We build packing lines for fish halls, where people still put the lids on foam fish boxes by hand.
We need a sealed six-axis industrial robot arm with a vacuum gripper to take over that work.

1. Volume: 1,200 a year. Making cost: at most 15,000 euros each, without the control cabinet.
2. Payload 25 kg including the tool, with its centre up to 100 mm in front of the tool flange or 100 mm to its side. Reach 1,853 mm to the wrist centre.
3. At least 300° of travel about the base. Speeds of at least 180°/s on the first three axes, 360°/s on the next two and 750°/s on the last.
4. Duty: lids for 16 hours a day. Other tools will use the full payload now and then.
5. Lids are 780 x 390 x 28 mm, of foam, 0.2 kg. Place them within 1 mm and press them home.
6. The arm is hosed down daily in salt air: IP67. Nothing along it may catch fish residue.
7. Mass with the gripper: at most 215 kg.
8. Our pedestals have four M16 bolts on a 300 mm square. Tools fit ISO 9409-1-50-4-M6.
9. Our cabinet feeds 400 V motors. The tool needs 6 bar air by 6 mm hose, 24 V, three inputs and three outputs.
10. The arm must hold still when power fails. If control fails at full speed and load, the first three axes must be stopped mechanically, as ISO 10218-1 asks. Such a crash may cost only small, cheap pieces.
11. Motors are changed in the hall, with the arm left on its pedestal.

# The design

## What the reach costs at the shoulder

The links add up to the reach: 75 mm from base axis to shoulder, 905 mm of upper arm, and √(865² + 120²) = 873 mm from elbow to wrist centre, together 1,853 mm. The flange lies 100 mm further, so the load's centre is 200 mm beyond the wrist centre.

At full stretch, with estimated link masses, the shoulder (J2) holds 9.81 × (45.5 × 0.45 + 36.5 × 0.95 + 21 × 1.45 + 3.6 × 1.8 + 25 × 1.98) ≈ 1,390 N m. The elbow (J3) holds about 430 N m. The wrist holds 25 × 9.81 × 0.2 = 49 N m, or about 51 with its own weight. About the base axis (J1) the stretched arm has some 220 kg m²; reaching 180°/s in 0.3 s takes 2,300 N m.

## Choices that shape the arm

| Question | Chosen | Rejected, and why |
|---|---|---|
| Cable path | Inside, through hollow joints | Loops outside catch residue |
| Main motors | Beside the axis, through a spur pair | A motor on the axis blocks the cable bore |
| Upper arm | One-sided | A fork needs a second large sealed joint at each end |
| Wrist motors | Lengthwise in the forearm | Crosswise, motor and shaft need 148 mm; the tube has about 134 inside |
| Moving links | Cast aluminium | Iron of equal walls weighs 2.6 times as much, and J2 has only 90 N m to spare |
| Crash stops | Steel that yields | A linear spring taking 1,500 J in 39 mm peaks at 77 kN; a crushed ring peaks near 50 |

The one-sided arm lies about 150 mm beside the elbow's middle, so the weight beyond it twists it by 86 kg × 9.81 × 0.15 ≈ 130 N m. Its 8 mm box is therefore closed at both ends, by a 12 mm web at the shoulder and an 11 mm roof at the elbow.

## Six drives from four types of motor

J1 to J3 have hollow cycloidal reducers with their own angular contact bearings. The spur pair comes before the reducer, which divides its play: 0.16 / 81 / 36.75 × 1,950 mm gives 0.1 mm at the tool for J1. Encoders on the motors may therefore be enough, if the reducers' own play allows.

J4 and J5 use hypoid sets. J6 adds a mitre pair and a 4 to 1 planetary reducer in the wrist. That reducer comes last, so the mitres carry only a quarter of J6's torque.

| Axis | Steady need, N m | Motor gives, rated / peak, N m | Ratio | Top speed |
|---|---|---|---|---|
| J1 | 0 (2,300 to accelerate) | 983 / 2,940 | 129 | 205°/s |
| J2 | 1,390 | 1,480 / 2,940 | 129 | 205°/s |
| J3 | 430 | 461 / 1,225 | 105 | 260°/s |
| J4 | 51 | 68 / 170 | 61 | 415°/s |
| J5 | 51 | 57 / 150 | 60 | 415°/s |
| J6 | 25 | 44 / 80 | 40 | 880°/s |

Peaks are capped at what the gearing bears. The J2 reducer runs without end at 1,176 N m at 15 rpm, and at 1,635 N m up to 5 rpm. Full load at full stretch lies between the two, so it suits occasional moves. With only the gripper and a lid, the need falls to about 1,010 N m.

The cost aim decides the buying. J1 and J2 share a reducer. J6 could use a smaller motor, but J4 to J6 share one type, bought 3,600 times a year.

Every motor has a spring-closed brake. At J2 it holds 32 × 129 ≈ 4,100 N m.

## Stopping a runaway

At 205°/s the stretched arm brings ½ × 220 × 3.58² ≈ 1,400 J to the J1 stop. A 30 mm pin of soft steel flowing at 500 MPa bends at 500 × 30³ / 6 = 2,250 N m. Hit 68 mm above its socket, it resists with 33 kN and bends by 36°.

J2 brings about 1,500 J with its weight. A steel ring, 66 mm outside, 46 inside and 20 thick, starts to flatten at 4 × 250 N m / 28 mm = 36 kN. J3 has a smaller pair of rings, which meet a solid block on the elbow.

The pin's socket needs a bush. In the bare casting, pressure at its mouth would be 33,000 / (30 × 46) + 6 × 33,000 × 91 / (30 × 46²) ≈ 310 MPa. That is about the yield of ductile iron, and far above the roughly 200 MPa of cast aluminium. A bush of 42CrMo4, 50 mm outside, is therefore pressed in and spreads the load, which leaves 310 × 30 / 50 ≈ 186 MPa on the casting. The 13 mm walls beside the bush are the weaker spot. Over their upper 25 mm they take some 115 kN, along two shear planes 19 mm long: 115,000 / (2 × 19 × 25) ≈ 120 MPa, about their yield in shear. So the base can be aluminium, if this boss grows with the stronger stops, and weighs 16 kg where iron would weigh 44.

## Keeping water out and grease in

Large lip seals at J1 to J3 face the water and run on stainless sleeves. The room behind each is pumped full of food-grade grease. A steel sleeve through each joint keeps gear grease from the cables.

Cover screws stand up to about 170 mm apart, too far for solid rubber, so covers lie on 2 mm closed-cell foam squeezed to 1.2. The floor plate and the faces that set a gear mesh lie metal to metal, with O-rings.

## Cables that twist

The harness is clamped on both sides of J1 to J4, with 548 to 620 mm free between, and is untwisted at mid-travel. Acetal liners keep it off the steel. It parts at plugs under the elbow cover, so the forearm comes off without rewiring. Air and tool signals leave at a box on the forearm. One 6 mm hose crosses the wrist outside, to a swivel ring that keeps it from winding round J6.

## Making 1,200 a year

| Pieces | Material | Process | What it asks |
|---|---|---|---|
| Base | aluminium A356 | sand casting, machining | 6 mm walls, one core, a bored seat for the stop bush |
| Links, wrist castings, covers | aluminium A356 | sand casting, machining | 1.5° draft, about 3 mm stock on machined faces |
| Motor plate | aluminium 6061-T6 | milling | flat faces |
| Spur gears | 16MnCr5 | hobbing, hardening, grinding | a ground bore and seat |
| Hub, wrist shafts, tool flange, stop bush | 42CrMo4 | turning, nickel plating | smooth seal tracks on hub and shafts |
| Crush rings; stop pin | S355 | laser cutting; turning | left soft |
| Stop bracket; stop block | C45 | laser cutting; milling | bracket reamed with its turntable |
| Connector panel, floor plate, hatches | aluminium 5052-H32 | laser cutting, milling | flat shapes, an O-ring groove in the floor plate |
| Cable liners | acetal | turning | tubes with a collar |
| Gripper plate and rails | stainless 304 | laser cutting, bending | one thickness each |

The links are hollow boxes that no solid die core could leave, so they need sand cores. Patterns also cost less than dies at this volume.

## Gripper

Four 50 mm cups hold the lid. At only 0.2 bar of vacuum they pull 4 × 1,660 mm² × 0.02 = 133 N, against a weight of 2 N. Two rails press on the lid once the bellows have given 4 mm.

## Building and servicing

Press the stop bush into the base, then build from there up: J1 drive, turntable, turret, J2 drive, upper arm. The elbow with J3 and J4 is built on the bench, and so is the fork with both wrist motors, which then slide into the forearm. The wrist body and its shafts follow, then covers and gripper. The J2, J3 and J4 motors come out under side covers, and the wrist motors with the fork. The J1 motor leaves through the floor.

## Check against the brief

| Need | Verdict |
|---|---|
| 1. Cost | Not costed, which must be done before release; shared reducers and motors, sand patterns and cheap stops serve it |
| 2. Payload, reach | Reach met, 1,853 mm. Lifting 25 kg at full stretch isn't shown: the 6% to spare at J2 and 7% at J3 rest on estimated masses. The parts must be weighed and the motors' currents measured; if they fall short, the links must get lighter or these motors larger. Fast continuous work there exceeds the J2 reducer's endless rating |
| 3. Travel, speed | Met: 340° for 300°; 205, 415 and 880°/s at the slowest axis of each group, for 180, 360 and 750 |
| 4. Duty | Not shown: the life of gears and bearings and the motors' heat must be worked out for the lid cycle, and seals and twisting cables tested over it |
| 5. Lid placing and pressing | To be tested; the reducers' own play adds to the 0.1 mm. At J6 alone, 3 arcmin move a lid's corner by 436 × 0.00087 ≈ 0.4 mm, so the play of all six axes must first be summed |
| 6. IP67, residue | Seal to be tested, the foam gaskets first. Salt air: missed at the outer screws and plugs of blackened steel, the swivel's two bare steel pins, and the zinc-plated stop pin, hose clamp and clamp pillar, which all rust there; they must be stainless, or zinc-flake coated where that is too weak. Residue: missed at the hose outside the wrist, the screw heads and the open crash stops. Smooth caps bedded in food-grade sealant must cover the heads, many of which stand proud, and soft guards enclose the stops, thin enough for the 1° (3 mm) left there at the end of travel. The hose has no cheap way through the wrist: may it stay outside? |
| 7. Mass | Missed by some 1.5 kg: the pieces drawn come to 40 + 60 + 45.5 + 36.5 + 21 + 3.6 + 5.6 ≈ 212 kg, estimated, where an iron base would bring 239. Cables add about 1.5 kg, and grease about 3: some 2.6 litres behind the reducers of J1 to J3, and 0.6 behind their outer seals. That makes about 216.5 kg, and the stronger stops and the taller base come on top. All this excess must be saved, first at the turret's walls, which are 9 mm thick where the base has 6; only weighing the parts can confirm the sum |
| 8. Interfaces | Met but for the seats of the M16 bolts: the foot's cast top slopes by 1.5°, or 0.9 mm across a washer, so each hole must get a 36 mm spot face. Washers of 34 mm for these bolts come with the arm: under common 30 mm ones, a full preload of 90 kN would press on the aluminium foot with 90,000 / 450 = 200 MPa, its yield; under these, lying flat, it is about 140 |
| 9. Supply | Met for motors (400 V) and air (6 bar, 6 mm hose). The tool's 24 V and signals end at a socket on the forearm; a tool that uses them needs a cable outside the wrist, which isn't in the model. May it run there? |
| 10. Holding, stops | Brakes met: 4,100 N m at J2, 1,360 at J3, 150 at J4 and J5 and 100 at J6, each about three times the steady need or more. Stops missed: they are sized for motors without power, and a J1 motor that still drives adds at least 2,940 N m × 0.23 rad ≈ 680 J. To be tested, first the dowel hole under the J3 block, which works at or above the yield of its casting, and the pin's socket, whose walls work at about their yield in shear. The pin, its bush and the boss round them, the crush rings, and the dowels and screws that hold bracket, rings and block must be resized for motors that still drive, so that no casting yields |
| 11. Motor change | Missed at J1: the arm must be lifted. The base must grow taller, so that this motor can drop clear and leave behind the connector panel; the height and added weight have to be worked out. Met for the other five, with the arm propped, since each brake leaves with its motor |

Two limits remain for the programmer. The gripper plate keeps J5 within about 104° either way, against 145° for the bare arm. J5's motion also turns J6's gearing: with both at top speed, the J6 motor would need 5,870 + 690 rpm against its 6,000. At the brief's speeds it needs 5,600.

The model that follows has neither the stronger stops nor the taller base, the savings in mass, the faced bolt seats and their washers, the rustproof outer steel parts, the caps and the guards. The stops, the base's height, the mass, the bolt seats, these steel parts, the open sums and tests, and the answers about the hose and the tool's cable hold up its release; caps and guards can be fitted later, but before an arm enters a fish hall.

design.py (build123d, millimetres) builds the pieces and their assembly, and ends with product, the parts list, where each made piece names the folder of its shop programs. Its other words: bodies: what moves as one, the first standing still; joins: how the copies of a body hold; joints: a tree, each at 0 in the pose drawn; loops: pins that close a linkage; couples: gears, screws, belts and cables; order: each copy with the way it comes from, and how far; show: about six seconds of the product at work; stands: false if it is held, hung or bolted down; mounted: what a wall, door or bench holds; carries: the load of its use; yearly: how many are made in a year; spec: the ratings, loads, sizes and flows of such a product; drives: what moves each axis; tools: tool points with their payload; harnesses: wires and cables with their ends, holds and runs, cut to length; tolerances: datums, sizes and fits that matter, by piece. Part 1 of 5:

FILE: design.py
"""Sealed six-axis arm, 25 kg payload and 1853 mm reach, with a vacuum gripper for box lids.

Every link has X along it and Y to the robot's left. Their castings part square to Y.
Motors, reducers, gears, bearings and shafts have Z as their axis.
"""

import math
from bisect import bisect
from collections import defaultdict, namedtuple
from functools import cache
from itertools import accumulate

from build123d import *


X, Y, Z = Vector(1, 0, 0), Vector(0, 1, 0), Vector(0, 0, 1)

# Axes
J2_AHEAD, J2_HEIGHT, ARM_LENGTH, J4_RISE, J5_AHEAD, FLANGE_AHEAD = 75, 650, 905, 120, 865, 100
LEAN, DROOP, SPIN = 18, 46, -34
TRAVEL = {"J1": (-170, 170), "J2": (-100, 140), "J3": (-223, 80), "J4": (-200, 200), "J5": (-145, 145), "J6": (-270, 270)}
POSE = {"J1": 0, "J2": LEAN, "J3": DROOP - LEAN, "J4": 0, "J5": 90 - DROOP, "J6": SPIN}

# Foundry and fits
STOCK, DRAFT, PRINT = 3, 1.5, 30  # machining stock, degrees of draft, length of a core print
LEAD_IN, SLIP, GRIP = 0.5, 0.04, 0.01  # chamfer at a seat, play on a pilot, oversize under a bearing
WIDE_SLIP = 0.15  # play on a pilot whose seat is too wide for a boring head
SLOT_PLAY, SLOT_RUN = 0.05, 0.3  # a dowel's slot: its width over the nominal size (D10), and its run to either side
GASKET, GASKET_GAP = 2, 1.2  # as cut, as squeezed: closed-cell NBR foam, soft enough to seal between screws that stand far apart
SHIM, THIN_SHIM, NIP = 1, 0.5, 0.1  # a clamped bearing stands proud of its seat by the nip
WEAR_SLEEVE, WEAR_RAMP, BOND = (2.5, 18), (4.4, 6), 0.1  # wall and width; its 20 degree lead-in: across, along; play for its retaining compound
PITCH = {3: 0.5, 4: 0.7, 5: 0.8, 6: 1, 8: 1.25, 10: 1.5, 12: 1.75}
CLEARANCE = {3: 3.4, 4: 4.5, 5: 5.5, 6: 6.6, 8: 9, 10: 11, 12: 13.5, 16: 18}
COUNTERBORE = {3: 6.5, 4: 8, 5: 9.5, 6: 12, 8: 15, 10: 18, 12: 20, 16: 34}
KEYS = {14: (5, 3, 2.3), 15: (5, 3, 2.3), 17: (5, 3, 2.3), 19: (6, 3.5, 2.8), 22: (6, 3.5, 2.8)}  # DIN 6885, by shaft: width, depth in shaft, in hub
CORD, MID_CORD, THIN_CORD = 2, 1.5, 1
GROOVES = {CORD: (2.8, 1.55), MID_CORD: (2.1, 1.15), THIN_CORD: (1.4, 0.78)}  # width and depth of an O-ring's groove
PLUGS = {10: (1, 8, 5), 16: (1.5, 10, 8)}  # DIN 906, by thread: pitch, length, key
GREASE_WAY, LOCK_NUT = 8, (15, 25, 5)  # the nut is an M15x1 to DIN 981: thread, outside, width
SPRING_PINS = {5: (1, 0.6), 6: (1.2, 0.7)}  # ISO 8752, by hole: wall, slot
WASHERS = {10: (10.5, 20, 2), 12: (13, 24, 2.5)}  # ISO 7089: bore, outside, thickness

# Servo motors with brake and absolute encoder
Motor = namedtuple("Motor", "name square corner flange pilot pcd screw stator brake cap cap_d rotor shaft reach key end_screw")
BIG_MOTOR = Motor("Waist", 130, 164, 14, 110, 145, 8, 98, 40, 32, 70, 66, 22, 40, 25, 8)
LONG_MOTOR = BIG_MOTOR._replace(name="Shoulder", stator=138)
MID_MOTOR = Motor("Elbow", 90, 116, 8, 80, 100, 6, 100, 35, 30, 54, 46, 19, 40, 25, 8)
SMALL_MOTOR = Motor("Wrist", 60, 80, 6, 50, 70, 5, 66, 28, 24, 36, 28, 14, 30, 16, 5)
MOTOR_PILOT, MOTOR_COLLAR, SOCKET_RISE = 3, 8, 6

# Spur gears
Gear = namedtuple("Gear", "module teeth width bore hub length")
BIG_PINION, BIG_WHEEL = Gear(2, 23, 21, 22, 36, 32.5), Gear(2, 81, 16, 72, 136, 8)
MID_PINION, MID_WHEEL = Gear(1.5, 27, 21, 19, 32, 32.5), Gear(1.5, 87, 16, 62, 112, 8)
SMALL_PINION, ROLL_WHEEL, WRIST_WHEEL = Gear(1.5, 21, 14, 14, 25, 22.5), Gear(1.5, 51, 12, 15, 24, 17.5), Gear(1.5, 21, 12, 15, 24, 19)
BACKLASH = 0.08

# Hollow cycloidal reducers of J1 to J3
Drive = namedtuple("Drive", "name flange pilot case_pcd case_screw carrier out_pcd out_screw seal sleeve_seal ratio motor pinion wheel outlet")
BIG_DRIVE = Drive("Main", 250, 210, 232, 10, 180, 140, 12, (230, 260, 15), (60, 80, 8), 36.75, BIG_MOTOR, BIG_PINION, BIG_WHEEL, 180)
SHOULDER_DRIVE = BIG_DRIVE._replace(motor=LONG_MOTOR)
MID_DRIVE = Drive("Elbow", 222, 182, 204, 8, 155, 118, 10, (200, 230, 15), (50, 72, 8), 32.54, MID_MOTOR, MID_PINION, MID_WHEEL, 60)
CASE_SCREWS, OUTPUT_SCREWS, WHEEL_SCREWS, OUTPUT_DOWEL = 12, 9, 6, 8
# Levels along such a joint, from the face under the reducer's flange
MOTOR_FACE, DECK, WHEEL_FACE, CASE_BACK, CASE_PILOT = -90, -76, -51, -36, -8
CASE_FLANGE, CASE_FRONT, SPIGOT_END, OUTPUT_FACE, RIM, LINK_FACE, LINK_FLOOR = 20, 30, 32, 38, 48, 51, 60
DECK_BOSS = (20, 7)  # keeps a motor's screw holes out of the grease: diameter, height
SLEEVE_WALL, SLEEVE_FLANGE = 2.5, (12, 5)  # the flange: so much wider than the tube, and so thick
LINER_WALL, LINER_COLLAR = 2.5, (7, 2)  # the sleeve's plastic liner, and its collar likewise
PORT_LEVEL, DRAIN_LEVEL, DRAIN = -19, 15, 5  # grease plugs; the way out of the reducer, between its front bearing and its seal, and its bore
BARRIER_LEVEL = 26  # the plug of the room between the reducer's seal and the outer one

# Crush buffers of J2 and J3: the radius and half angle of their two rings; a ring's outside and bore; the web's width; thickness; screws, and these from the web's middle
Buffer = namedtuple("Buffer", "radius spread ring bore web thick screw screw_at")
J2_BUFFER, J3_BUFFER = Buffer(190, 17, 66, 46, 28, 20, 12, 12.5), Buffer(186, 12, 42, 28, 20, 15, 8, 9)

# Bearings and seals: bore, outside, width
ROLL_BEARING, TAPER_BEARING, WRIST_PINION_BEARING = (80, 125, 22), (15, 35, 11.75), (15, 42, 13)
CHEEK_BEARING, CROSS_BEARING, ROLL_NEEDLES, WRIST_NEEDLES = (40, 62, 12), (40, 52, 7), (20, 26, 12), (16, 22, 12)
ROLL_SEAL, CHEEK_SEAL, CROSS_SEAL, FLANGE_SEAL = (100, 120, 12), (40, 52, 5), (40, 52, 4), (50, 60, 7)
TRACK, TRACK_RAMP = 39.8, (37, 2.5)  # the wrist's seal tracks pass the bearings untouched; their polished lead-in, to ISO 6194: its small end, its length
# ISO 355, 30202, from its data sheet: widths of cone and cup; the rollers' diameter, number and lean; the cup's angle; the apex, and from there to a roller's middle
CONE_WIDTH, CUP_WIDTH, ROLLER, ROLLERS, ROLLER_LEAN, CUP_ANGLE, APEX, ROLLER_AT = 11, 10, 4.7, 14, 11.067, 13.134, -57.987, 65.118

# Outlines are drawn round circles (x, z, r).
# Base
FOOT, FOOT_HEIGHT, FOOT_CORNER, ANCHOR_PITCH = 343, 21, 20, 300
J1_SEAT, BASE_WALL, BASE_FLOOR, BASE_FOOT_D, BASE_NECK_D, BASE_WAIST = 305, 6, 24, 283, 275, 225
BASE_REAR, BASE_BOX_HALF = -255, 115
BASE_BOX = [(-248, 18, 12), (-60, 18, 12), (-60, 244, 12), (-244, 216, 16)]
BASE_BOX_ROOM = [(-230, 36, 12), (-60, 36, 12), (-60, 201, 12), (-230, 201, 12)]
FLOOR_PLATE, FLOOR_PLATE_SEAT, FLOOR_PLATE_THICK = [(0, 0, 112), (-120, 0, 112)], 11, 6
FLOOR_SCREW_INSET, FLOOR_GROOVE_INSET, FLOOR_LEDGE = 7, 16.5, 20  # from the plate's rim
PANEL_HEIGHT, PANEL_THICK = 122, 5
PANEL = [(-92, -88, 10), (92, -88, 10), (92, 88, 10), (-92, 88, 10)]
PANEL_OPENING = [(-75, -70, 10), (75, -70, 10), (75, 70, 10), (-75, 70, 10)]
PANEL_SCREWS = [(u, v) for u in (-94, 0, 94) for v in (-90, 0, 90) if u or v]
POWER_SOCKET, SIGNAL_SOCKET, BATTERY_AT, AIR_INLET, EARTH_STUD = (-64, 0), (6, 0), (68, 0), (-29, -68), (38, -68)
SOCKET_BODY, SOCKET_HOLE, SOCKET_SCREWS = (43, 113, 29), (35, 84), (32, 103)  # heavy-duty bulkhead housing, size 16 B; its hood is 58 wide over the levers
SOCKET_EARTH, EARTH_LEAD = 36, 4  # the insert's PE contacts from its middle, and how far they stand before the others
EARTH_BAR, EARTH_LUG, EARTH_WAYS = (48, 7, 10), (10, 2), 8  # brass bar: length, width, height; its lug: from the stud, thickness
BATTERY_CASE, BATTERY_SCREWS, CELL = (34, 124, 58), 136, (26, 50)  # four IEC LR14 cells
J1_STOP_RADIUS, STOP_PIN, STOP_SOCKET, STOP_BUSH = 184, (30, 146), (76, 268, 46), 50  # pin: diameter, length; its socket: width of the boss, height of the mouth, depth; the bush's outside
BRACKET_THICK, BRACKET_BORE, BRACKET_SPREAD, BRACKET_NOSE = 20, 282, 25, 28
BRACKET_SCREWS, BRACKET_DOWELS = [(150, 36), (150, -36)], [(142, 54), (142, -54)]
J1_INLET = (143, 240)  # the face of its boss, and its height

# Turntable and turret. Rows: z, x from and to, y from and to, fullness. Foot and right side
TABLE_D, TABLE_TOP, TABLE_PILOT, TABLE_DISH, TABLE_FLOOR, TABLE_PCD, TABLE_SCREWS = 328, 67, 270, 210, 170, 302, 12
TURRET_FOOT, TURRET_WALL, J2_SEAT, TURRET_BARREL = J1_SEAT + TABLE_TOP, 8, 77, 149
TURRET_ROWS = [(370, -164, 164, -164, 164, 2), (395, -160, 164, -158, 158, 2), (455, -128, 184, -112, 108, 2.6),
               (520, -102, 212, -102, 100, 3.2), (600, -84, 228, -100, 100, 3.5), (640, -80, 230, -100, 100, 3.5), (805, -80, 230, -100, 100, 3.5)]
TURRET_HATCH, TURRET_HATCH_FACE = [(78, 676, 122), (70, 560, 124)], -122
TURRET_CROWN, TURRET_CROWN_FACE = [(80, 680, 94), (74, 556, 98)], -242
TURRET_HATCH_SCREWS = [(0, (0, 57, 115, 172)), (1, (178, 236, 295, 354))]  # circle, angles
J2_BUFFER_ANGLE, J2_DOG, DOG_MARGIN = 12, (12, 22, 119), 32  # dog: half its tip, the angle of its buttress, its top

# Upper arm. Rows: x, z from and to, y from and to, fullness.
ARM_PARTING, ARM_WALL, ARM_INNER_FACE, SHOULDER_RADIUS, SHOULDER_FACE, ARM_TOP_FACE = 152, 8, 108, 150, 212, 178
ARM_ROWS = [(40, -140, 140, 132, 206, 4), (100, -124, 128, 130, 208, 4), (170, -88, 120, 126, 207, 3.6), (260, -60, 120, 120, 202, 3.4),
            (360, -47, 122, 114, 196, 3.4), (460, -44, 122, 111, 190, 3.4), (560, -48, 118, 110, 182, 3.4), (640, -60, 116, 110, 175, 3.6),
            (740, -84, 118, 110, 174, 4), (850, -104, 122, 111, 173, 4), (900, -104, 118, 112, 172, 4)]
# J1 bends the arm sideways and twists it, so its box is closed at both ends: by a web at the shoulder, and by a roof under the oval cover.
ARM_WEB, WEB_WAY, WEB_WAY_AT = 12, (74, 44), (174, 10)  # thickness; the slot for the harness, and its y and z
ARM_ROOF, CLAMP_WAY = 11, [(700, 24, 32)]  # thickness; the hole over the harness clamp
SHOULDER_LEDGE, SHOULDER_WELL, ELBOW_WELL = 143, [(-16, 0, 104)], [(ARM_LENGTH, 0, 100)]  # a thicker floor toward the arm; the wells for the hubs' screws
SHOULDER_COVER, SHOULDER_CROWN, SHOULDER_CROWN_FACE = [(0, 0, 149)], [(0, 0, 88)], 255
SHOULDER_SCREWS = [(0, (-14, 58, 130, 202, 274))]
ARM_COVER, ARM_CROWN, ARM_CROWN_FACE = [(905, 0, 130), (730, 10, 96)], [(905, 0, 92), (730, 10, 73)], 205
ARM_COVER_SCREWS = [(0, (35, 110, -110, -35)), (1, (97, -103))]
COVER_PADS = [[(1019, -24), (1021, 6)], [(923, 115), (893, 116)]]  # pairs of plugged threads for dress packs
ARM_PADS, ARM_PAD_FACE = [[(274, 4), (274, 39)], [(178, 30), (168, 62)]], 213
COVER_VENT = (961, -37)
RATING_PAD = [(225, 116, 18), (395, 116, 18)]
J2_LUG_AT, J2_LUG_FACE = (166, 66), 168  # a plugged thread for a limit switch's cam: radius, angle
J2_BUFFER_SEAT, J3_BUFFER_SEAT = 121, 107
FIXTURE_HOLES, FIXTURE_INSET, FIXTURE_HEAD = (3, 20), 17, (18, 7)  # each hub is bolted down by these: number and first angle, inside its bolt circle, room for a head
STOP_BLOCK, STOP_SEAT, STOP_SCREWS, J3_STOP_ANGLE = (56, 34, 18), 86, 26, 18.5

# Elbow housing. Rows as for the arm
J3_SEAT, J3_MOTOR_ANGLE, ELBOW_BARREL, ELBOW_NOSE, ELBOW_WALL = 44, 15, 127, 213, 10
ELBOW_ROWS = [(-135, -143, 207, -80, 80, 3.4), (14, -143, 207, -80, 80, 3.4), (80, -134, 208, -81, 81, 3.2), (140, -108, 207, -82, 82, 2.9),
              (178, -56, 205, -82, 82, 2.5), (202, 26, 202, -81, 81, 2.1), (216, 40, 200, -80, 80, 2)]
ELBOW_HATCH, ELBOW_HATCH_FACE = [(10, -3, 120), (88, -27, 82), (112, 120, 76), (24, 62, 134)], -86
ELBOW_CROWN, ELBOW_CROWN_FACE = [(14, 0, 80), (86, -24, 58), (100, 116, 52), (34, 76, 96)], -230
ELBOW_HATCH_SCREWS, ELBOW_FRONT_SCREW = [(0, (205, 255)), (1, (300, 350)), (2, (34, 88)), (3, (100, 152))], (173, 58)
ELBOW_CHIN = [(130, -80, 14), (152, -50, 16), (168, 28, 14), (128, 28, 14)]  # a cored pocket
VALVE_PAD = [(-30, 138, 20), (48, 168, 14)]
ELBOW_THREADS, ELBOW_TEST_PORT = [(x, y, z) for x, y in ((-134, 28), (-129, 58)) for z in (18, 40)], (15, 31, 204)  # for a user's valves; for the leak test
# J4, along the forearm from the elbow axis
ROLL_WALL, ROLL_PINION_AT, ROLL_OFFSET, ROLL_SEAT, FOREARM_ROOT = (78, 92), 104, 25, 138, 216
ROLL_RING, ROLL_RING_PCD, ROLL_RATIO, ROLL_MOTOR_ANGLE = (54, 80, 110), 70, 25, 150  # ring gear: bore, inside and outside of the teeth
RETAINER, RETAINER_PCD, HUB_BORE, HUB_PILOT, HUB_PCD = (150, 22), 139, 42, 58, 76
RETAINER_FLANGE, HUB_O_RING = 16, 88
CARRIER_THICK, CARRIER_BOSS, CARRIER_SPAN, CARRIER_PILOT, CARRIER_PCD = 12, (46, 48), 21, 84, 100

# Forearm and wrist fork
FOREARM_WALL, FOREARM_FLOOR, FOREARM_END, FOREARM_SIDE, FORK_ROOT, THROAT, CHEEK = 6, 232, 688, 78, 700, 754, 41
FOREARM_ROWS = [(213, -78, 78, -78, 78, 2), (275, -77, 77, -77, 77, 2), (375, -62, 62, -70, 72, 2.6), (470, -59, 59, -68, 72, 3.1),
                (570, -56, 56, -72, 74, 3.4), (678, -59, 59, -86, 86, 4), (691, -59, 59, -86, 86, 4)]
FORK_ROWS = [(697, -59, 59, -86, 86, 4), (735, -59, 59, -86, 86, 4), (800, -57, 57, -77, 77, 4.5), (865, -56, 56, -69, 69, 5)]
FOREARM_MOUTH = (68, 38)  # half the width and height of its open end
FOREARM_THREADS, FOREARM_PLUG = [(382, 40, 52), (527, 40, 50.5), (645, 40, 53)], (225, 38)  # plugged threads for dress packs; the one at the root: place, angle
OUTLET_BOX = [(398, -34, 10), (497, -34, 10), (497, 34, 10), (398, 34, 10)]
OUTLET_CROWN, OUTLET_TOP, OUTLET_FRONT = [(426, -29, 8), (498, -29, 8), (498, 29, 8), (426, 29, 8)], 104, 504
OUTLET_SCREWS, OUTLET_PORTS = [(x, z) for x in (398, 494) for z in (-37, 37)], [(91, 13), (91, -13)]
FOREARM_HATCH, HATCH_THICK = [(532, -34, 10), (640, -34, 10), (640, 34, 10), (532, 34, 10)], 4
HATCH_END_SCREWS = [(529, 0), (643, 0)]
HATCH_SCREWS = [*HATCH_END_SCREWS, *((HATCH_END_SCREWS[0][0] + 38 * k, z) for k in range(4) for z in (-37, 37))]
FORK_SCREWS, FORK_DOWELS = [(y, z) for y in (-20, 20) for z in (-48, 48)], [(0, -49), (0, 49)]
CHEEK_COVER, CHEEK_FACE, CHEEK_CROWN, CHEEK_CROWN_FACE = [(865, 0, 59), (806, 0, 44)], 71, [(865, 0, 52), (806, 0, 38)], 87
CHEEK_SCREWS, CHEEK_DOWELS = [(0, (32, 98, -98, -32)), (1, (105, 180, -105))], [(782, 0)]
CHEEK_PILOT = (97, 5)  # g6 in H7; it centres the cover's bearing, and the dowel only clocks the cover
# J5 and J6: across the fork from its middle, and along the wrist from its centre
CHEEK_SEAT, RING_SEAT, STUB_SEAT, WRIST_HALF, WRIST_HUB, WRIST_NOSE = 47, 67, 71, 39.5, 41, (78, 62)
WRIST_RING, WRIST_RING_PCD, BEND_RATIO, TURN_RATIO, FLANGE_RATIO = (43, 72, 92), 55, 60, 10, 4  # the rings have 60 teeth; J6's pinion has 6, and is 15 across them
WRIST_PINION_AT, WRIST_MOTOR_SIDE, PINION_SEAT, NEEDLE_SEAT, PINION_TIP = (56, 20), 32, 751, 807, 834
KEEPER_THICK, KEEPER_PCD, KEEPER_ANGLE = 6, 53, 83  # the plate that clamps a pinion's bearings
TRUNNION_PCD, TRUNNION_DOWEL, TRUNNION_DOWEL_PCD, TRUNNION_PILOT = 29, 8, 26, 6
DOWEL_ZONE, PILOT_ZONE = 0.015, 0.02  # position of these dowels' holes and of the pilot, in trunnion and wrist body
MITRE, MITRE_BACK, MITRE_TOE, MITRE_WAY, MITRE_BACKLASH = Gear(2.5, 18, 10, 17, 40, 17), 33, 16, 50, 0.03
# J6's planetary reducer: its body (diameter, from, to), the thickness of its flange, and its output's recess (diameter, depth)
PLANETARY_BODY, PLANETARY_FLANGE, PLANETARY_RECESS, PLANETARY_PCD = (60, 34, 76), 10, (28, 3), 42
SEAL_COVER_THICK, SEAL_COVER_PCD = 13, 69
FLANGE_D, FLANGE_PCD, FLANGE_RECESS, FLANGE_THICK = 63, 50, (31.5, 6), 14  # ISO 9409-1-50-4-M6

# Gripper, down from the flange face
ADAPTER_HEIGHT, LID_TOP, LID = 20, -135, (780, 390, 28)
GRIPPER_PLATE, GRIPPER_THICK, GRIPPER_LIP, GRIPPER_NOTCH, GRIPPER_CORNER = (320, 360), 3, 22, (110, 80), 22
RAIL, RAIL_THICK, RAIL_LIP, RAIL_SHOE, RAIL_EDGE = (356, 22), 2, 30, (46, 76), 146
POST_AT, POST_D, CUP_AT, CUP, STEM_D = (142, 124), 12, (100, 92), (50, 42), 20
RAIL_STUD = (6, 12)  # clinched flush into the sole
EJECTOR, EJECTOR_AT, EJECTOR_SCREWS = (56, 70, 26), 96, [(-16, 76), (16, 76)]  # under the plate
G_QUARTER = (13.157, 1.337)  # ISO 228 G1/4: diameter, pitch
# The air passes J6 in a swivel, so that no hose winds round it: a ring that two pins hold to the wrist, on the turning adapter
SWIVEL, SWIVEL_PLAY, SWIVEL_COLLAR = (84, 17), 0.15, (72, 2)  # ring: outside, height; the adapter's collar under it likewise
SWIVEL_GROOVES, SWIVEL_GROOVE_D, SWIVEL_WAY = [(2, 5), (7, 11), (13, 16)], 59.7, 3  # O-ring, air, O-ring
SWIVEL_PIN, SWIVEL_PIN_PCD, SWIVEL_PIN_SUNK = (4, 36), 71, 12

ROOT = Rot(0, 0, 180)
ARM = ROOT * Pos(J2_AHEAD, 0, J2_HEIGHT) * Rot(0, LEAN - 90, 0)
ELBOW = ARM * Pos(ARM_LENGTH, 0, 0) * Rot(0, 90 + POSE["J3"], 0)
FORE = ELBOW * Pos(0, 0, J4_RISE)
WRIST = FORE * Pos(J5_AHEAD, 0, 0) * Rot(0, POSE["J5"], 0)
TOOL = WRIST * Pos(FLANGE_AHEAD, 0, 0) * Rot(0, -90, 0) * Rot(0, 0, SPIN)


# ---------------------------------------------------------------- places and outlines

def frame(at, up, ahead=None):
    """A place with its Z along up."""
    return Plane(origin=at, z_dir=up, x_dir=ahead).location


def point(place, x=0, y=0, z=0):
    return (place * Pos(x, y, z)).position


def way(place, direction=Z):
    return point(place, *direction) - place.position


def polar(radius, angle, about=(0, 0)):
    return about[0] + radius * math.cos(math.radians(angle)), about[1] + radius * math.sin(math.radians(angle))


def circle_of(count, pcd, start=0):
    return [polar(pcd / 2, start + 360 * k / count) for k in range(count)]


def corners(x, y):
    return [(x, y), (-x, y), (-x, -y), (x, -y)]


def on(place, spots, z=0):
    return [point(place, u, v, z) for u, v in spots]


def on_side(y, spots):
    return [Vector(s[0], y, s[1]) for s in spots]


def on_end(x, spots):
    return [Vector(x, y, z) for y, z in spots]


def on_level(z, spots):
    return [Vector(s[0], s[1], z) for s in spots]


def grown(circles, by):
    return [(u, v, r + by) for u, v, r in circles]


def laid_on(place, circles, z=0):
    """The circles' middles in a frame, and their radii."""
    return on(place, [c[:2] for c in circles], z), [c[2] for c in circles]


def round_about(spots, radius):
    return [(u, v, radius) for u, v in spots]


def along_rim(circles, angles, inset):
    """Screw places on a cover's rim."""
    return [polar(circles[k][2] - inset, angle, circles[k]) for k, some in angles for angle in some]


def outline(circles):
    """The face that a band round the circles encloses."""
    if len(circles) == 1:
        return Face(Wire.make_circle(circles[0][2], Plane((*circles[0][:2], 0))))
    if sum(a[0] * b[1] - a[1] * b[0] for a, b in zip(circles, circles[1:] + circles[:1])) < 0:
        circles = circles[::-1]
    pairs = list(zip(circles, circles[1:] + circles[:1]))
    normals = [math.degrees(math.atan2(b[1] - a[1], b[0] - a[0]) - math.acos((a[2] - b[2]) / math.dist(a[:2], b[:2]))) for a, b in pairs]
    edges = []
    for (a, b), before, after in zip(pairs, normals[-1:] + normals, normals):
        edges.append(Edge.make_three_point_arc(*(polar(a[2], angle, a) for angle in (before, before + (after - before) % 360 / 2, after))))
        edges.append(Edge.make_line(polar(a[2], after, a), polar(b[2], after, b)))
    return Face(Wire(edges))


def half_section(profile):
    """The face to revolve about Z, from corners (diameter, z); a third number chamfers that corner."""
    spots, rim = [Vector(c[0] / 2, 0, c[1]) for c in profile], []
    for corner, before, here, after in zip(profile, spots[-1:] + spots, spots, spots[1:] + spots):
        rim += [here + (other - here).normalized() * corner[2] for other in (before, after)] if len(corner) > 2 else [here]
    return Face(Wire.make_polygon(rim))


def ring_profile(bore, outside, z0, z1):
    return [(bore, z0), (outside, z0), (outside, z1), (bore, z1)]


def drum(circles, y0, y1, edge=0, crown=None):
    """A drafted boss from y0 to y1, with its far edge rounded; crown is its far outline where it slopes more than the draft."""
    with BuildPart() as boss:
        foot = Plane.XZ.offset(-y0) * outline(circles)
        if crown:
            loft([foot, Plane.XZ.offset(-y1) * outline(crown)], ruled=True)
        else:
            foot = foot if foot.normal_at().Y * (y1 - y0) > 0 else Plane.XZ.offset(-y0) * Rot(180, 0, 0) * outline([(u, -v, r) for u, v, r in circles])
            extrude(foot, abs(y1 - y0), taper=DRAFT)
        if edge:
            fillet(boss.faces().sort_by(Axis.Y)[-1 if y1 > y0 else 0].edges(), edge)
    return boss.part


# ---------------------------------------------------------------- sculpted bodies

def cross_section(row, parting, slope, along, across):
    """A rounded section; its fullness is 2 for an ellipse and 6 for nearly a rectangle. Both halves lean in from the parting."""
    s, a0, a1, y0, y1, fullness = row
    middle, half, edges = (a0 + a1) / 2, (a1 - a0) / 2, []
    for high in (y1 - parting, y0 - parting):
        lean = min(slope * abs(high), 0.6 * half)
        turns = [k * math.pi / 400 for k in range(401)]
        rise = [abs(math.sin(t)) ** (2 / fullness) if 0 < k < 400 else 0 for k, t in enumerate(turns)]
        fine = [along * s + across * (middle + (half - lean * r) * math.copysign(abs(math.cos(t)) ** (2 / fullness), math.cos(t))) + Y * (parting + high * r)
                for t, r in zip(turns, rise)]
        run = [0, *accumulate((b - a).length for a, b in zip(fine, fine[1:]))]
        marks = [(bisect(run, run[-1] * k / 12) - 1, run[-1] * k / 12) for k in range(1, 12)]
        spots = [fine[0], *(fine[i] + (fine[i + 1] - fine[i]) * ((at - run[i]) / (run[i + 1] - run[i])) for i, at in marks), fine[-1]]
        ends = [(across * -lean + Y * (sign * high)).normalized() * (run[-1] / 12) for sign in (1, -1)]
        edges.append(Edge.make_spline(spots, ends, parameters=list(range(13)), scale=False))
    return Wire(edges)


def barrel_end(row, depth):
    """Rows that close a body as a barrel about Y, from its tip inward."""
    s, a0, a1, y0, y1, fullness = row
    middle, half = (a0 + a1) / 2, (a1 - a0) / 2
    return [(s + depth * (1 - math.sqrt(1 - f * f)), middle - half * f, middle + half * f, *(y * (1 - 1.3 * (1 - f) ** 4) for y in (y0, y1)), fullness)
            for f in (0.12, 0.2, 0.3, 0.4, 0.5, 0.6, 0.7, 0.8, 0.87, 0.93, 0.97, 0.99, 1)]


def evened(rows, count=24):
    """Rows at even steps, on curves that pass through the given ones without overshoot."""
    steps = [math.hypot(b[0] - a[0], max(abs(v - u) for u, v in zip(a[1:5], b[1:5]))) for a, b in zip(rows, rows[1:])]
    rates = [[(v - u) / h for u, v in zip(a, b)] for a, b, h in zip(rows, rows[1:], steps)]
    slopes = [rates[0], *([2 * p * q / (p + q) if p * q > 0 else 0 for p, q in zip(a, b)] for a, b in zip(rates, rates[1:])), rates[-1]]
    result = []
    for i in range(count):
        s, k = i * sum(steps) / (count - 1), 0
        while k < len(steps) - 1 and s > steps[k]:
            s, k = s - steps[k], k + 1
        t, h = s / steps[k], steps[k]
        result.append([(1 + 2 * t) * (1 - t) ** 2 * a + t * (1 - t) ** 2 * h * p + t * t * (3 - 2 * t) * b + t * t * (t - 1) * h * q
                       for a, b, p, q in zip(rows[k], rows[k + 1], slopes[k], slopes[k + 1])])
    return result


def sculpted(rows, wall=0, start=0, end=0, parting=0, along=X, across=Z):
    """A smooth solid through the rows, or with wall the room inside it; start and end are the depths of barrel ends."""
    rows = [(s, a0 + wall, a1 - wall, y0 + wall, y1 - wall, fullness) for s, a0, a1, y0, y1, fullness in rows]
    if start:
        rows = barrel_end((rows[0][0] + wall, *rows[0][1:]), start - wall) + rows[1:]
    if end:
        rows = rows[:-1] + barrel_end((rows[-1][0] - wall, *rows[-1][1:]), wall - end)[::-1]
    rows = evened(rows)
    steep = [min(math.hypot(1, max(abs(b[1] - a[1]), abs(b[2] - a[2])) / (b[0] - a[0])), 4) for a, b in zip(rows[:1] + rows, rows[1:] + rows[-1:])]
    return Solid.make_loft([cross_section(row, parting, math.tan(math.radians(DRAFT)) * s, along, across) for row, s in zip(rows, steep)])


# ---------------------------------------------------------------- machined features

Cut = namedtuple("Cut", "kind up spots d depth above extra", defaults=(0, 0, 0, None))
OUTLINED = ("recess", "groove", "slot")


def faced(up, at, spigot=0, height=0, across=2600):
    """A face right across the piece, or across a diameter; it may leave a round spigot of that height standing."""
    return Cut("face", up, [Vector(at)], spigot, height, 60, across)


def recessed(up, spots, radii, above):
    """A flat floor inside the outline round some circles."""
    return Cut("recess", up, spots, above=above, extra=radii)


def bored(up, spots, d, depth):
    return Cut("bore", up, spots, d, depth)


def seat(up, spots, d, depth):
    """An H7 bore with a lead-in."""
    return Cut("seat", up, spots, d, depth)


def spot_faced(up, spots, d, above):
    return Cut("bore", up, spots, d, 0, above)


def undercut(up, spots, d, width, bore):
    """A groove or a back face, behind a smaller bore."""
    return Cut("undercut", up, spots, d, width, extra=bore)


def groove(up, spots, radii, cord=CORD):
    """The face groove for an O-ring, outside the outline round some circles."""
    return Cut("groove", up, spots, *GROOVES[cord], extra=radii)


def sealed_seat(up, spots, d, depth, cord=CORD):
    """A seat with the recess for an O-ring round its mouth."""
    width, sunk = GROOVES[cord]
    return [bored(up, spots, d + 2 * width, sunk), seat(up, [spot - up * sunk for spot in spots], d, depth - sunk)]


def drilled(up, spots, d, depth):
    return Cut("drill", up, spots, d, depth)


def reamed(up, spots, d, depth):
    return Cut("ream", up, spots, d, depth)


def dowel_slot(up, spot, along, d, depth):
    """Its flanks hold a dowel, which finds its own place along it."""
    width = d + SLOT_PLAY
    return Cut("slot", up, [spot + along * run for run in (-SLOT_RUN, SLOT_RUN)], width, depth, extra=[width / 2] * 2)


def tapped(up, spots, size, depth, pitch=None):
    return Cut("tap", up, spots, size, depth, extra=pitch or PITCH[size])


# A plugged hole: its mouth on the cast skin with Z outward, the depth of the way behind it, and its thread
Port = namedtuple("Port", "mouth depth size", defaults=(0, 10))
PORT_START, PLUG_SUNK = 2, 1


def radial_port(place, angle, level, skin, inner=None):
    return Port(place * frame((*polar(skin, angle), level), polar(1, angle)), skin - inner if inner else 0)


def port_cuts(ports):
    cuts = []
    for mouth, depth, size in ports:
        (pitch, length, _), up, start = PLUGS[size], way(mouth), [point(mouth, z=PORT_START)]
        through = 0 < depth < length + 8
        cuts.append(tapped(up, start, size, PORT_START + (depth if through else PLUG_SUNK + length) + 2 * pitch, pitch))
        if depth and not through:
            cuts.append(drilled(up, start, size - 2, PORT_START + depth))
    return cuts


def pilot_hole(cut):
    """Diameter and full depth of the drilling for a hole."""
    if cut.kind == "tap":
        return round((cut.d - cut.extra) * 20) / 20, cut.depth + 3 * cut.extra
    return (cut.d - 0.2, cut.depth + 1.5) if cut.kind == "ream" else (cut.d, cut.depth)


def cut_away(cut):
    """What one feature takes off, about its own mouth."""
    with BuildPart() as chip:
        if cut.kind in OUTLINED:
            local = [Plane(frame(cut.spots[0], cut.up)).to_local_coords(s) for s in cut.spots]
            circles = [(s.X, s.Y, r) for s, r in zip(local, cut.extra)]
            if cut.kind == "recess":
                extrude(outline(circles), cut.above, Z)
            elif cut.kind == "slot":
                extrude(outline(circles), cut.depth, -Z)
            else:
                extrude(outline(grown(circles, cut.d)) - outline(circles), cut.depth, -Z)
            return chip.part
        if cut.kind == "face":
            inner = [(0, cut.depth), (cut.d, cut.depth, 2 * LEAD_IN), (cut.d, 0)] if cut.d else [(0, 0)]
            profile = [*inner, (cut.extra, 0), (cut.extra, cut.above), (0, cut.above)]
        elif cut.kind == "seat":
            profile = [(0, 0), (cut.d + 2 * LEAD_IN, 0), (cut.d, -LEAD_IN), (cut.d, -cut.depth), (0, -cut.depth)]
        elif cut.kind in ("bore", "undercut"):
            profile = [(0, cut.above), (cut.d, cut.above), (cut.d, -cut.depth), (0, -cut.depth)]
        else:
            d, depth = pilot_hole(cut)
            below = [(d, -cut.depth), (d, -depth)] if depth > cut.depth else []
            profile = [(0, 0), (cut.d, 0), (cut.d, -cut.depth), *below, (0, -depth - 0.3 * d)]
        revolve(half_section(profile), Axis.Z)
    return chip.part


def machine(cuts):
    """Takes the features off the part that is being built, one after the other."""
    for cut in cuts:
        chip = cut_away(cut)
        with Locations([frame(s, cut.up) for s in (cut.spots[:1] if cut.kind in OUTLINED else cut.spots)]):
            add(chip, mode=Mode.SUBTRACT)


# ---------------------------------------------------------------- the three main joints

J1_FRAME = frame((0, 0, J1_SEAT), Z, -X)  # X points from the axis to the motor
J2_FRAME = frame((J2_AHEAD, J2_SEAT, J2_HEIGHT), Y, -Z)
J3_FRAME = frame((0, J3_SEAT, 0), Y, X) * Rot(0, 0, J3_MOTOR_ANGLE)
J2_OUTPUT, J3_OUTPUT = frame((0, J2_SEAT, 0), Y, X), frame((ARM_LENGTH, J3_SEAT, 0), Y, X)
CENTRE = [(0, 0)]


def centres(pinion, wheel):
    return pinion.module * (pinion.teeth + wheel.teeth) / 2


def motor_holes(motor):
    return circle_of(4, motor.pcd, 45)


def motor_pad(motor):
    """Corners of the face that is milled for a motor's flange."""
    wide, narrow = motor.square / 2 - 8, round(math.sqrt(motor.corner ** 2 - motor.square ** 2) / 2) - 5
    return sorted(corners(wide, narrow) + corners(narrow, wide), key=lambda spot: math.atan2(*spot))


def motor_place(drive, joint):
    return joint * Pos(centres(drive.pinion, drive.wheel), 0, MOTOR_FACE)


def case_holes(drive):
    return circle_of(CASE_SCREWS, drive.case_pcd, 15)


def output_holes(drive):
    return circle_of(OUTPUT_SCREWS, drive.out_pcd)


def output_dowel(drive):
    return [(-drive.out_pcd / 2, 0)]


def wheel_holes(drive):
    return circle_of(WHEEL_SCREWS, drive.wheel.bore + 16)


def drain_hole(drive):
    return [polar(drive.case_pcd / 2, drive.outlet)]


def grease_outlet(drive, joint, skin):
    """Grease goes in behind the reducer, passes its discs and both bearings, and comes out here."""
    return radial_port(joint, drive.outlet, PORT_LEVEL, skin, drive.case_pcd / 2 - DRAIN / 2 - 1)


def grease_inlet(drive, joint, angle, skin):
    return radial_port(joint, angle, PORT_LEVEL, skin, drive.pilot / 2 - STOCK - 1)


def barrier_inlet(drive, joint, angle, skin):
    """The room behind the outer seal is pumped full of food-grade grease, until it comes out under the lip, which faces the water."""
    return radial_port(joint, angle, BARRIER_LEVEL, skin, drive.flange / 2)


def gear_chamber(drive, joint):
    """The cored room for reducer and spur pair, with the holes in its deck."""
    mouth, waist, hole = drive.flange - 4, drive.pilot - 2 * STOCK, drive.sleeve_seal[0] - 2
    reach = centres(drive.pinion, drive.wheel)
    with BuildPart() as room:
        revolve(half_section([(0, RIM + PRINT), (mouth - 3, RIM + PRINT), (mouth + 1, STOCK, 2), (waist, STOCK), (waist, DECK, 4),
                              (hole, DECK), (hole, MOTOR_FACE - 10), (0, MOTOR_FACE - 10)]), Axis.Z)
        with Locations((reach, 0, MOTOR_FACE - 10)):
            Cylinder(drive.pinion.module * (drive.pinion.teeth / 2 + 1) + 5, CASE_BACK + 12 - MOTOR_FACE, align=(Align.CENTER, Align.CENTER, Align.MIN))
    return joint * room.part


def deck_bosses(drive, joint):
    d, height = DECK_BOSS
    boss = Solid.make_cone(d / 2 + 2, d / 2 - 2, height + 1)
    return [motor_place(drive, joint) * Pos(u, v, DECK - MOTOR_FACE - 1) * boss for u, v in motor_holes(drive.motor) if u < 0]


def housing_cuts(drive, joint):
    """Seats for outer seal, reducer and sleeve seal from one side, and for the motor from the other."""
    up, motor, mount = way(joint), drive.motor, motor_place(drive, joint)
    sleeve, sleeve_seat, sleeve_width = drive.sleeve_seal
    return [seat(up, on(joint, CENTRE, RIM), drive.seal[1], drive.seal[2]),
            bored(up, on(joint, CENTRE, RIM - drive.seal[2]), drive.flange + 3, RIM - drive.seal[2] - STOCK),
            spot_faced(up, on(joint, CENTRE), drive.flange + 3, STOCK),
            seat(up, on(joint, CENTRE), drive.pilot, 1 - CASE_PILOT),
            seat(up, on(joint, CENTRE, DECK), sleeve_seat, sleeve_width),
            tapped(up, on(joint, case_holes(drive)), drive.case_screw, 2 * drive.case_screw + 2.5),
            drilled(up, on(joint, drain_hole(drive)), DRAIN, -PORT_LEVEL),
            recessed(-up, on(mount, motor_pad(motor)), [11] * 8, 2 * STOCK),
            bored(-up, on(joint, CENTRE, MOTOR_FACE - STOCK), sleeve + 4, DECK - MOTOR_FACE),
            seat(-up, on(mount, CENTRE), motor.pilot, MOTOR_PILOT + 1),
            tapped(-up, on(mount, motor_holes(motor)), motor.screw, DECK - MOTOR_FACE - 0.5)]


def spigot(drive):
    return drive.seal[0] - 2 * WEAR_SLEEVE[0] - BOND


def output_cuts(drive, joint, across):
    """The driven link's spigot for the wear sleeve, its pilot, and the holes for screws and dowel."""
    up = way(joint)
    return [faced(-up, point(joint, z=SPIGOT_END), across=across),
            faced(-up, point(joint, z=LINK_FACE), spigot(drive), LINK_FACE - SPIGOT_END, across),
            seat(-up, on(joint, CENTRE, SPIGOT_END), drive.carrier, OUTPUT_FACE - SPIGOT_END),
            drilled(-up, on(joint, output_holes(drive), OUTPUT_FACE), CLEARANCE[drive.out_screw], LINK_FLOOR - OUTPUT_FACE + STOCK + 1),
            reamed(-up, on(joint, output_dowel(drive), OUTPUT_FACE), OUTPUT_DOWEL, 12),
            spot_faced(up, on(joint, output_holes(drive), LINK_FLOOR), WASHERS[drive.out_screw][1] + 2, STOCK + 1)]


def cable_mouth(drive, joint):
    """The cored, flared hole by which the harness leaves a sleeve."""
    bore, floor = drive.sleeve_seal[0] - 2, LINK_FLOOR + STOCK
    with BuildPart() as mouth:
        revolve(half_section([(0, SPIGOT_END - 20), (bore - 2, SPIGOT_END - 20), (bore, floor - 10), (bore + 6, floor - 3),
                              (bore + 20, floor + 1), (0, floor + 1)]), Axis.Z)
    return joint * mouth.part


# Harness clamps on pillars: link, place of the pillar's foot with X along the harness, pillar, clamp's bore
Clamp = namedtuple("Clamp", "body link foot pillar bore")
PILLAR_SEAT = MOTOR_FACE - 1
CLAMPS = {"base": Clamp("base", ROOT, frame((-20, 64, J1_SEAT + PILLAR_SEAT), -Z, -X), 100, 20),
          "turret low": Clamp("turret", ROOT, frame((-10, J2_SEAT + PILLAR_SEAT, 570), -Y, Z), 30, 20),
          "turret high": Clamp("turret", ROOT, frame((-6, J2_SEAT + PILLAR_SEAT, 640), -Y, Z), 40, 17),
          "arm low": Clamp("arm", ARM, frame((100, SHOULDER_LEDGE, 28), Y, X), 30, 17),
          "arm high": Clamp("arm", ARM, frame((700, ARM_INNER_FACE + 20, 32), Y, X), 15, 17),
          "elbow": Clamp("elbow", ELBOW, frame((12, J3_SEAT + PILLAR_SEAT, 58), -Y, Z), 120, 17),
          "elbow rear": Clamp("elbow", ELBOW, frame((-40, J3_SEAT + PILLAR_SEAT, 62), -Y, Z), 15, 14),
          "forearm": Clamp("forearm", FORE, frame((420, -48, 13), Y, X), 30, 14),
          "hose": Clamp("forearm", FORE, frame((668, 81, 32), Y, X), 15, 6)}


def clamp_cuts(body):
    feet = [clamp.foot for clamp in CLAMPS.values() if clamp.body == body]
    return [cut for foot in feet for cut in (spot_faced(way(foot), [foot.position], 15, STOCK + 1), tapped(way(foot), [foot.position], 6, 9))]


# ---------------------------------------------------------------- base

PANEL_FRAME = frame((BASE_REAR, 0, PANEL_HEIGHT), -X, -Y)
ANCHORS, FOOT_DOWELS = corners(ANCHOR_PITCH / 2, ANCHOR_PITCH / 2), corners(115, 155)
# The floor plate lies metal to metal on the base, with a screw every 55 to 60 mm outside its O-ring.
FLOOR_MIDDLE = [tuple((a + b) / 2 for a, b in zip(*FLOOR_PLATE))]
FLOOR_SCREWS = along_rim(FLOOR_PLATE + FLOOR_MIDDLE, [(0, range(-90, 91, 30)), (2, [90]), (1, range(90, 271, 30)), (2, [270])], FLOOR_SCREW_INSET)
FLOOR_O_RING = grown(FLOOR_PLATE, -FLOOR_GROOVE_INSET)
TABLE_HOLES = [spot for spot in circle_of(TABLE_SCREWS, TABLE_PCD) if abs(spot[1]) > 1]
# The driver reaches the turret's screws from below: through the foot, and for two of them through plugged holes in the connector box's roof.
ROOF_WAYS = [(x, y) for x, y in TABLE_HOLES if x < 0 and abs(y) < BASE_BOX_HALF]
FOOT_WAYS = [spot for spot in TABLE_HOLES + BRACKET_SCREWS if spot not in ROOF_WAYS]
BASE_PORTS = [Port(frame((0, *J1_INLET), Y), 12), grease_outlet(BIG_DRIVE, J1_FRAME, BASE_NECK_D / 2), barrier_inlet(BIG_DRIVE, J1_FRAME, 90, BASE_NECK_D / 2)]
ROOF_PORTS = [Port(frame((x, y, 244), Z), 36, 16) for x, y in ROOF_WAYS]
STOP_MOUTH = Vector(-J1_STOP_RADIUS, 0, STOP_SOCKET[1])
PIN_SCREW = frame(STOP_MOUTH - Z * 15, -X, Y)
BASE_JIG_CUTS = [*port_cuts(BASE_PORTS + ROOF_PORTS), tapped(-X, on(PIN_SCREW, CENTRE, STOP_SOCKET[0] / 2 + 1), 8, 22)]
BASE_CUTS = [faced(-Z, (0, 0, 0)),
             recessed(-Z, on_level(FLOOR_PLATE_SEAT, FLOOR_PLATE), [c[2] + 2 for c in FLOOR_PLATE], FLOOR_PLATE_SEAT),
             tapped(-Z, on_level(FLOOR_PLATE_SEAT, FLOOR_SCREWS), 5, 7.5),
             drilled(-Z, on_level(0, ANCHORS), CLEARANCE[16], FOOT_HEIGHT),
             reamed(-Z, on_level(0, FOOT_DOWELS), 8, FOOT_HEIGHT),
             drilled(-Z, on_level(0, FOOT_WAYS), COUNTERBORE[8], 2 * FOOT_HEIGHT),
             tapped(-Z, on_level(0, corners(88, 154)), 12, FOOT_HEIGHT),  # for the eyebolts by which the robot is slung
             faced(Z, point(J1_FRAME, z=RIM)),
             *housing_cuts(BIG_DRIVE, J1_FRAME), *clamp_cuts("base"),
             spot_faced(Z, [STOP_MOUTH], STOP_BUSH + 14, STOCK + 1),
             seat(Z, [STOP_MOUTH], STOP_BUSH, STOP_SOCKET[2]),
             faced(-X, PANEL_FRAME.position),
             tapped(-X, on(PANEL_FRAME, PANEL_SCREWS), 5, 7)]

@cache
def base_outside():
    top, half, lean = J1_SEAT + RIM + STOCK, FOOT / 2, FOOT / 2 * math.tan(math.radians(DRAFT))
    with BuildPart() as base:
        with BuildSketch(Plane.XY.offset(-20)) as plan:
            Polygon((half, 0), (half - lean, half), (lean - half, half), (-half, 0), (lean - half, -half), (half - lean, -half), align=None)
            fillet(plan.vertices().filter_by(lambda v: abs(v.Y) > 1), FOOT_CORNER)
        extrude(amount=60)
        with BuildSketch(Plane.YZ):
            Polygon((0, -1.8 * STOCK), (half, -2), (half, FOOT_HEIGHT - lean), (0, FOOT_HEIGHT), (-half, FOOT_HEIGHT - lean), (-half, -2), align=None)
        extrude(amount=FOOT, both=True, mode=Mode.INTERSECT)
        with BuildSketch(Plane.XZ) as side:
            Polygon((0, 10), (half - 12, 10), (half - 12, FOOT_HEIGHT + 1), (BASE_FOOT_D / 2, FOOT_HEIGHT + 11), (BASE_NECK_D / 2, BASE_WAIST), (BASE_NECK_D / 2, top), (0, top), align=None)
            fillet(side.vertices().filter_by_position(Axis.Y, FOOT_HEIGHT + 5, BASE_WAIST), 25)
        revolve(axis=Axis.Z)
        add(drum([(0, J1_INLET[1], 13)], BASE_NECK_D / 2 - BASE_WALL, J1_INLET[0], 2))
        width, mouth, depth = STOP_SOCKET
        rear, crest = 6 - J1_STOP_RADIUS - width / 2, mouth + STOCK - 6
        boss = round_about([(rear, crest), (-120, crest), (-120, mouth - depth), (rear, mouth - depth)], 6)
        for sign in (1, -1):
            add(drum(BASE_BOX, 0, sign * BASE_BOX_HALF, 8))
            add(drum(boss, 0, sign * width / 2, 3))
    return base.part


@cache
def base_room():
    roof = J1_SEAT + MOTOR_FACE - STOCK
    low, high = BASE_FOOT_D - 2 * BASE_WALL, BASE_NECK_D - 2 * BASE_WALL
    with BuildPart() as room:
        revolve(half_section([(0, BASE_FLOOR), (low, BASE_FLOOR, 6), (high, roof, 6), (0, roof)]), Axis.Z)
        for sign in (1, -1):
            add(drum(BASE_BOX_ROOM, 0, sign * (BASE_BOX_HALF - BASE_WALL), 6))
        extrude(Pos(0, 0, -PRINT) * outline(grown(FLOOR_PLATE, -FLOOR_LEDGE)), PRINT + BASE_FLOOR + 10, Z)
        extrude(PANEL_FRAME * Pos(0, 0, PRINT) * outline(PANEL_OPENING), PRINT + 25, X)
        add(gear_chamber(BIG_DRIVE, J1_FRAME))
        revolve(half_section([(0, J1_SEAT + DECK), (high + 1, J1_SEAT + DECK, 4), (high + 1, J1_SEAT + CASE_BACK + 4, 4), (0, J1_SEAT + CASE_BACK + 4)]), Axis.Z)
        add(deck_bosses(BIG_DRIVE, J1_FRAME), mode=Mode.SUBTRACT)
    return room.part


def make_base():
    with BuildPart() as base:
        add(base_outside())
        add(base_room(), mode=Mode.SUBTRACT)
        machine(BASE_CUTS + BASE_JIG_CUTS)
    return base.part


# ---------------------------------------------------------------- turntable and turret

BRACKET_FRAME, TABLE_DOWEL = frame((0, 0, LINK_FACE), -Z, -X), [(TABLE_PCD / 2, 0)]
TURRET_THREADS = TABLE_HOLES + [(-x, y) for x, y in BRACKET_SCREWS]
TURNTABLE_CUTS = [*output_cuts(BIG_DRIVE, Location(), TABLE_D + 60)[:-1],
                  drilled(-Z, on_level(LINK_FACE, TURRET_THREADS), CLEARANCE[8], 26),
                  reamed(Z, on_level(TABLE_TOP, TABLE_DOWEL), OUTPUT_DOWEL, 10),
                  faced(Z, (0, 0, TABLE_TOP + 5)),
                  faced(Z, (0, 0, TABLE_TOP), TABLE_PILOT - WIDE_SLIP, 5),
                  spot_faced(Z, [Z * LINK_FLOOR], TABLE_FLOOR, STOCK + 1)]
# Both of the stop bracket's dowels share the blow: it is bolted under its turntable, both are drilled and reamed together from above, and they stay a pair
TABLE_PAIRED_CUTS = [reamed(Z, on(BRACKET_FRAME, BRACKET_DOWELS, LINK_FACE - TABLE_TOP), 10, TABLE_TOP - LINK_FACE + 1)]
BRACKET_PAIRED_CUTS = [reamed(-Z, on_level(0, BRACKET_DOWELS), 10, 13)]


def turntable_outside():
    track, top = round(spigot(BIG_DRIVE)) + 2 * STOCK, TABLE_TOP + STOCK
    with BuildPart() as table:
        revolve(half_section([(0, OUTPUT_FACE - STOCK), (BIG_DRIVE.carrier - 16, OUTPUT_FACE - STOCK), (BIG_DRIVE.carrier - 6, SPIGOT_END - STOCK),
                              (track, SPIGOT_END - STOCK), (track + 2, LINK_FACE - STOCK, 3), (TABLE_D - 1, LINK_FACE - STOCK),
                              (TABLE_D, LINK_FLOOR + STOCK), (TABLE_D - 0.5, top), (TABLE_PILOT + 8, top), (TABLE_PILOT + 6, top + 5), (TABLE_PILOT - 20, top + 5),
                              (TABLE_DISH, LINK_FLOOR + STOCK), (0, LINK_FLOOR + STOCK)]), Axis.Z)
    return table.part


def make_turntable():
    with BuildPart() as table:
        add(turntable_outside())
        add(cable_mouth(BIG_DRIVE, Location()), mode=Mode.SUBTRACT)
        machine(TURNTABLE_CUTS + TABLE_PAIRED_CUTS)
    return table.part


# The hard stops of J1 to J3 are met 1 degree beyond the travel. They take an overrun at full load and speed by yielding, and are then replaced; S355 flows at 500 MPa.
# J1 brings 1400 J. The bracket's nose meets the pin 68 above its socket, and bends it by 36 degrees at 2250 N m: 33 kN.
PIN_SHANK = STOP_PIN[0] - 2 * SLIP
STOP_PIN_PROFILE = [(0, 0), (PIN_SHANK, 0, 1), (PIN_SHANK, STOP_SOCKET[2]), (STOP_PIN[0], STOP_SOCKET[2] + 2), (*STOP_PIN, 1), (0, STOP_PIN[1])]
# The pin would press on the bare casting with 310 MPa; its bush spreads that to 186. The screw that holds the pin passes through the bush's side.
STOP_BUSH_PROFILE = [(STOP_PIN[0], 0), (STOP_BUSH + GRIP, 0, 1), (STOP_BUSH + GRIP, STOP_SOCKET[2], LEAD_IN), (STOP_PIN[0], STOP_SOCKET[2], LEAD_IN)]
STOP_BUSH_CUTS = [drilled(-X, [Vector(-STOP_BUSH / 2 - 1, 0, STOP_SOCKET[2] - 15)], CLEARANCE[10], (STOP_BUSH - STOP_PIN[0]) / 2 + 3)]
BRACKET_CUTS = [drilled(-Z, on_level(0, BRACKET_SCREWS), CLEARANCE[8], BRACKET_THICK + 1)]


def bracket_blank():
    with BuildPart() as blank:
        with BuildSketch() as plan:
            Circle(TABLE_D / 2)
            with Locations((J1_STOP_RADIUS + STOP_PIN[0] / 2, 0)):
                Rectangle(J1_STOP_RADIUS / 2, BRACKET_NOSE, align=(Align.MAX, Align.CENTER))
            Circle(BRACKET_BORE / 2, mode=Mode.SUBTRACT)
            Polygon((0, 0), polar(TABLE_D, -BRACKET_SPREAD), polar(TABLE_D, BRACKET_SPREAD), align=None, mode=Mode.INTERSECT)
            fillet(plan.vertices(), 8)
        extrude(amount=BRACKET_THICK)
    return blank.part


def make_stop_bracket():
    with BuildPart() as bracket:
        add(bracket_blank())
        machine(BRACKET_CUTS + BRACKET_PAIRED_CUTS)
    return bracket.part


# J2 brings 1260 J, and 250 more by its weight: a ring of its buffer flattens by 39 at 36 to 50 kN. J3 brings 420 J in all: 19 at 21 to 25 kN.
def buffer_apex(buffer):
    """Where the lines of both blows cross."""
    return buffer.radius / math.cos(math.radians(buffer.spread)), 0


def buffer_holes(buffer):
    return [polar(buffer.screw_at, sign * (90 + buffer.spread), buffer_apex(buffer)) for sign in (1, -1)]


def buffer_grip(buffer):
    return buffer.thick - buffer.screw - 0.5


def buffer_cuts(buffer):
    holes, grip = buffer_holes(buffer), buffer_grip(buffer)
    return [bored(Z, on_level(buffer.thick, holes), COUNTERBORE[buffer.screw], buffer.thick - grip), drilled(Z, on_level(grip, holes), CLEARANCE[buffer.screw], grip + 1)]


def buffer_blank(buffer):
    rings = [polar(buffer.radius, sign * buffer.spread) for sign in (1, -1)]
    with BuildPart() as blank:
        with BuildSketch() as plan:
            add([outline(round_about([ring, buffer_apex(buffer)], buffer.web / 2)) for ring in rings])
            with Locations(*rings):
                Circle(buffer.ring / 2)
            fillet([v for v in plan.vertices() if any(abs(math.dist((v.X, v.Y), ring) - buffer.ring / 2) < 0.01 and abs(v.Y) < abs(ring[1]) - 1 for ring in rings)], buffer.web / 5)
            with Locations(*rings):
                Circle(buffer.bore / 2, mode=Mode.SUBTRACT)
        extrude(amount=buffer.thick)
    return blank.part


def make_stop_buffer(buffer):
    with BuildPart() as piece:
        add(buffer_blank(buffer))
        machine(buffer_cuts(buffer))
    return piece.part


TURRET_PORTS = [grease_inlet(BIG_DRIVE, J2_FRAME, 90, TURRET_BARREL - 1), grease_outlet(BIG_DRIVE, J2_FRAME, TURRET_BARREL + 1),
                barrier_inlet(BIG_DRIVE, J2_FRAME, 210, TURRET_BARREL - 2.5)]
TURRET_SCREWS = along_rim(TURRET_HATCH, TURRET_HATCH_SCREWS, 8)
TURRET_CUTS = [recessed(-Y, on_side(TURRET_HATCH_FACE, TURRET_HATCH), [c[2] + 2 for c in TURRET_HATCH], 2 * STOCK),
               tapped(-Y, on_side(TURRET_HATCH_FACE, TURRET_SCREWS), 6, 13),
               faced(Y, point(J2_FRAME, z=RIM), across=2 * TURRET_BARREL + 10),
               *housing_cuts(BIG_DRIVE, J2_FRAME), *clamp_cuts("turret"),
               faced(-Z, Z * TURRET_FOOT),
               *sealed_seat(-Z, [Z * TURRET_FOOT], TABLE_PILOT, 7),
               tapped(-Z, on(J1_FRAME, TURRET_THREADS, TABLE_TOP), 8, 16),
               reamed(-Z, on(J1_FRAME, TABLE_DOWEL, TABLE_TOP), OUTPUT_DOWEL, 12)]


def flared(circles, depth):
    """The outline at the parting that draft brings down to these circles."""
    return grown(circles, abs(depth) * math.tan(math.radians(DRAFT)))


@cache
def turret_outside():
    shoulder = (J2_AHEAD, J2_HEIGHT)
    with BuildPart() as turret:
        add(sculpted(TURRET_ROWS, end=155, along=Z, across=X))
        add(drum([(*shoulder, TURRET_BARREL)], 10, J2_SEAT + RIM + STOCK))
        add(drum(flared(TURRET_HATCH, TURRET_HATCH_FACE), -10, TURRET_HATCH_FACE - STOCK))
        for limit, margin in zip(TRAVEL["J2"], (-DOG_MARGIN, DOG_MARGIN)):
            angle, (tip, buttress, top) = 90 + J2_BUFFER_ANGLE - limit - margin, J2_DOG
            dog = [(TURRET_BARREL - tip, angle), (J2_BUFFER.radius + tip, angle), (TURRET_BARREL - tip, angle - math.copysign(buttress, margin))]
            add(drum(flared(round_about([polar(*spot, shoulder) for spot in dog], tip), top), 0, top, 2))
    return turret.part
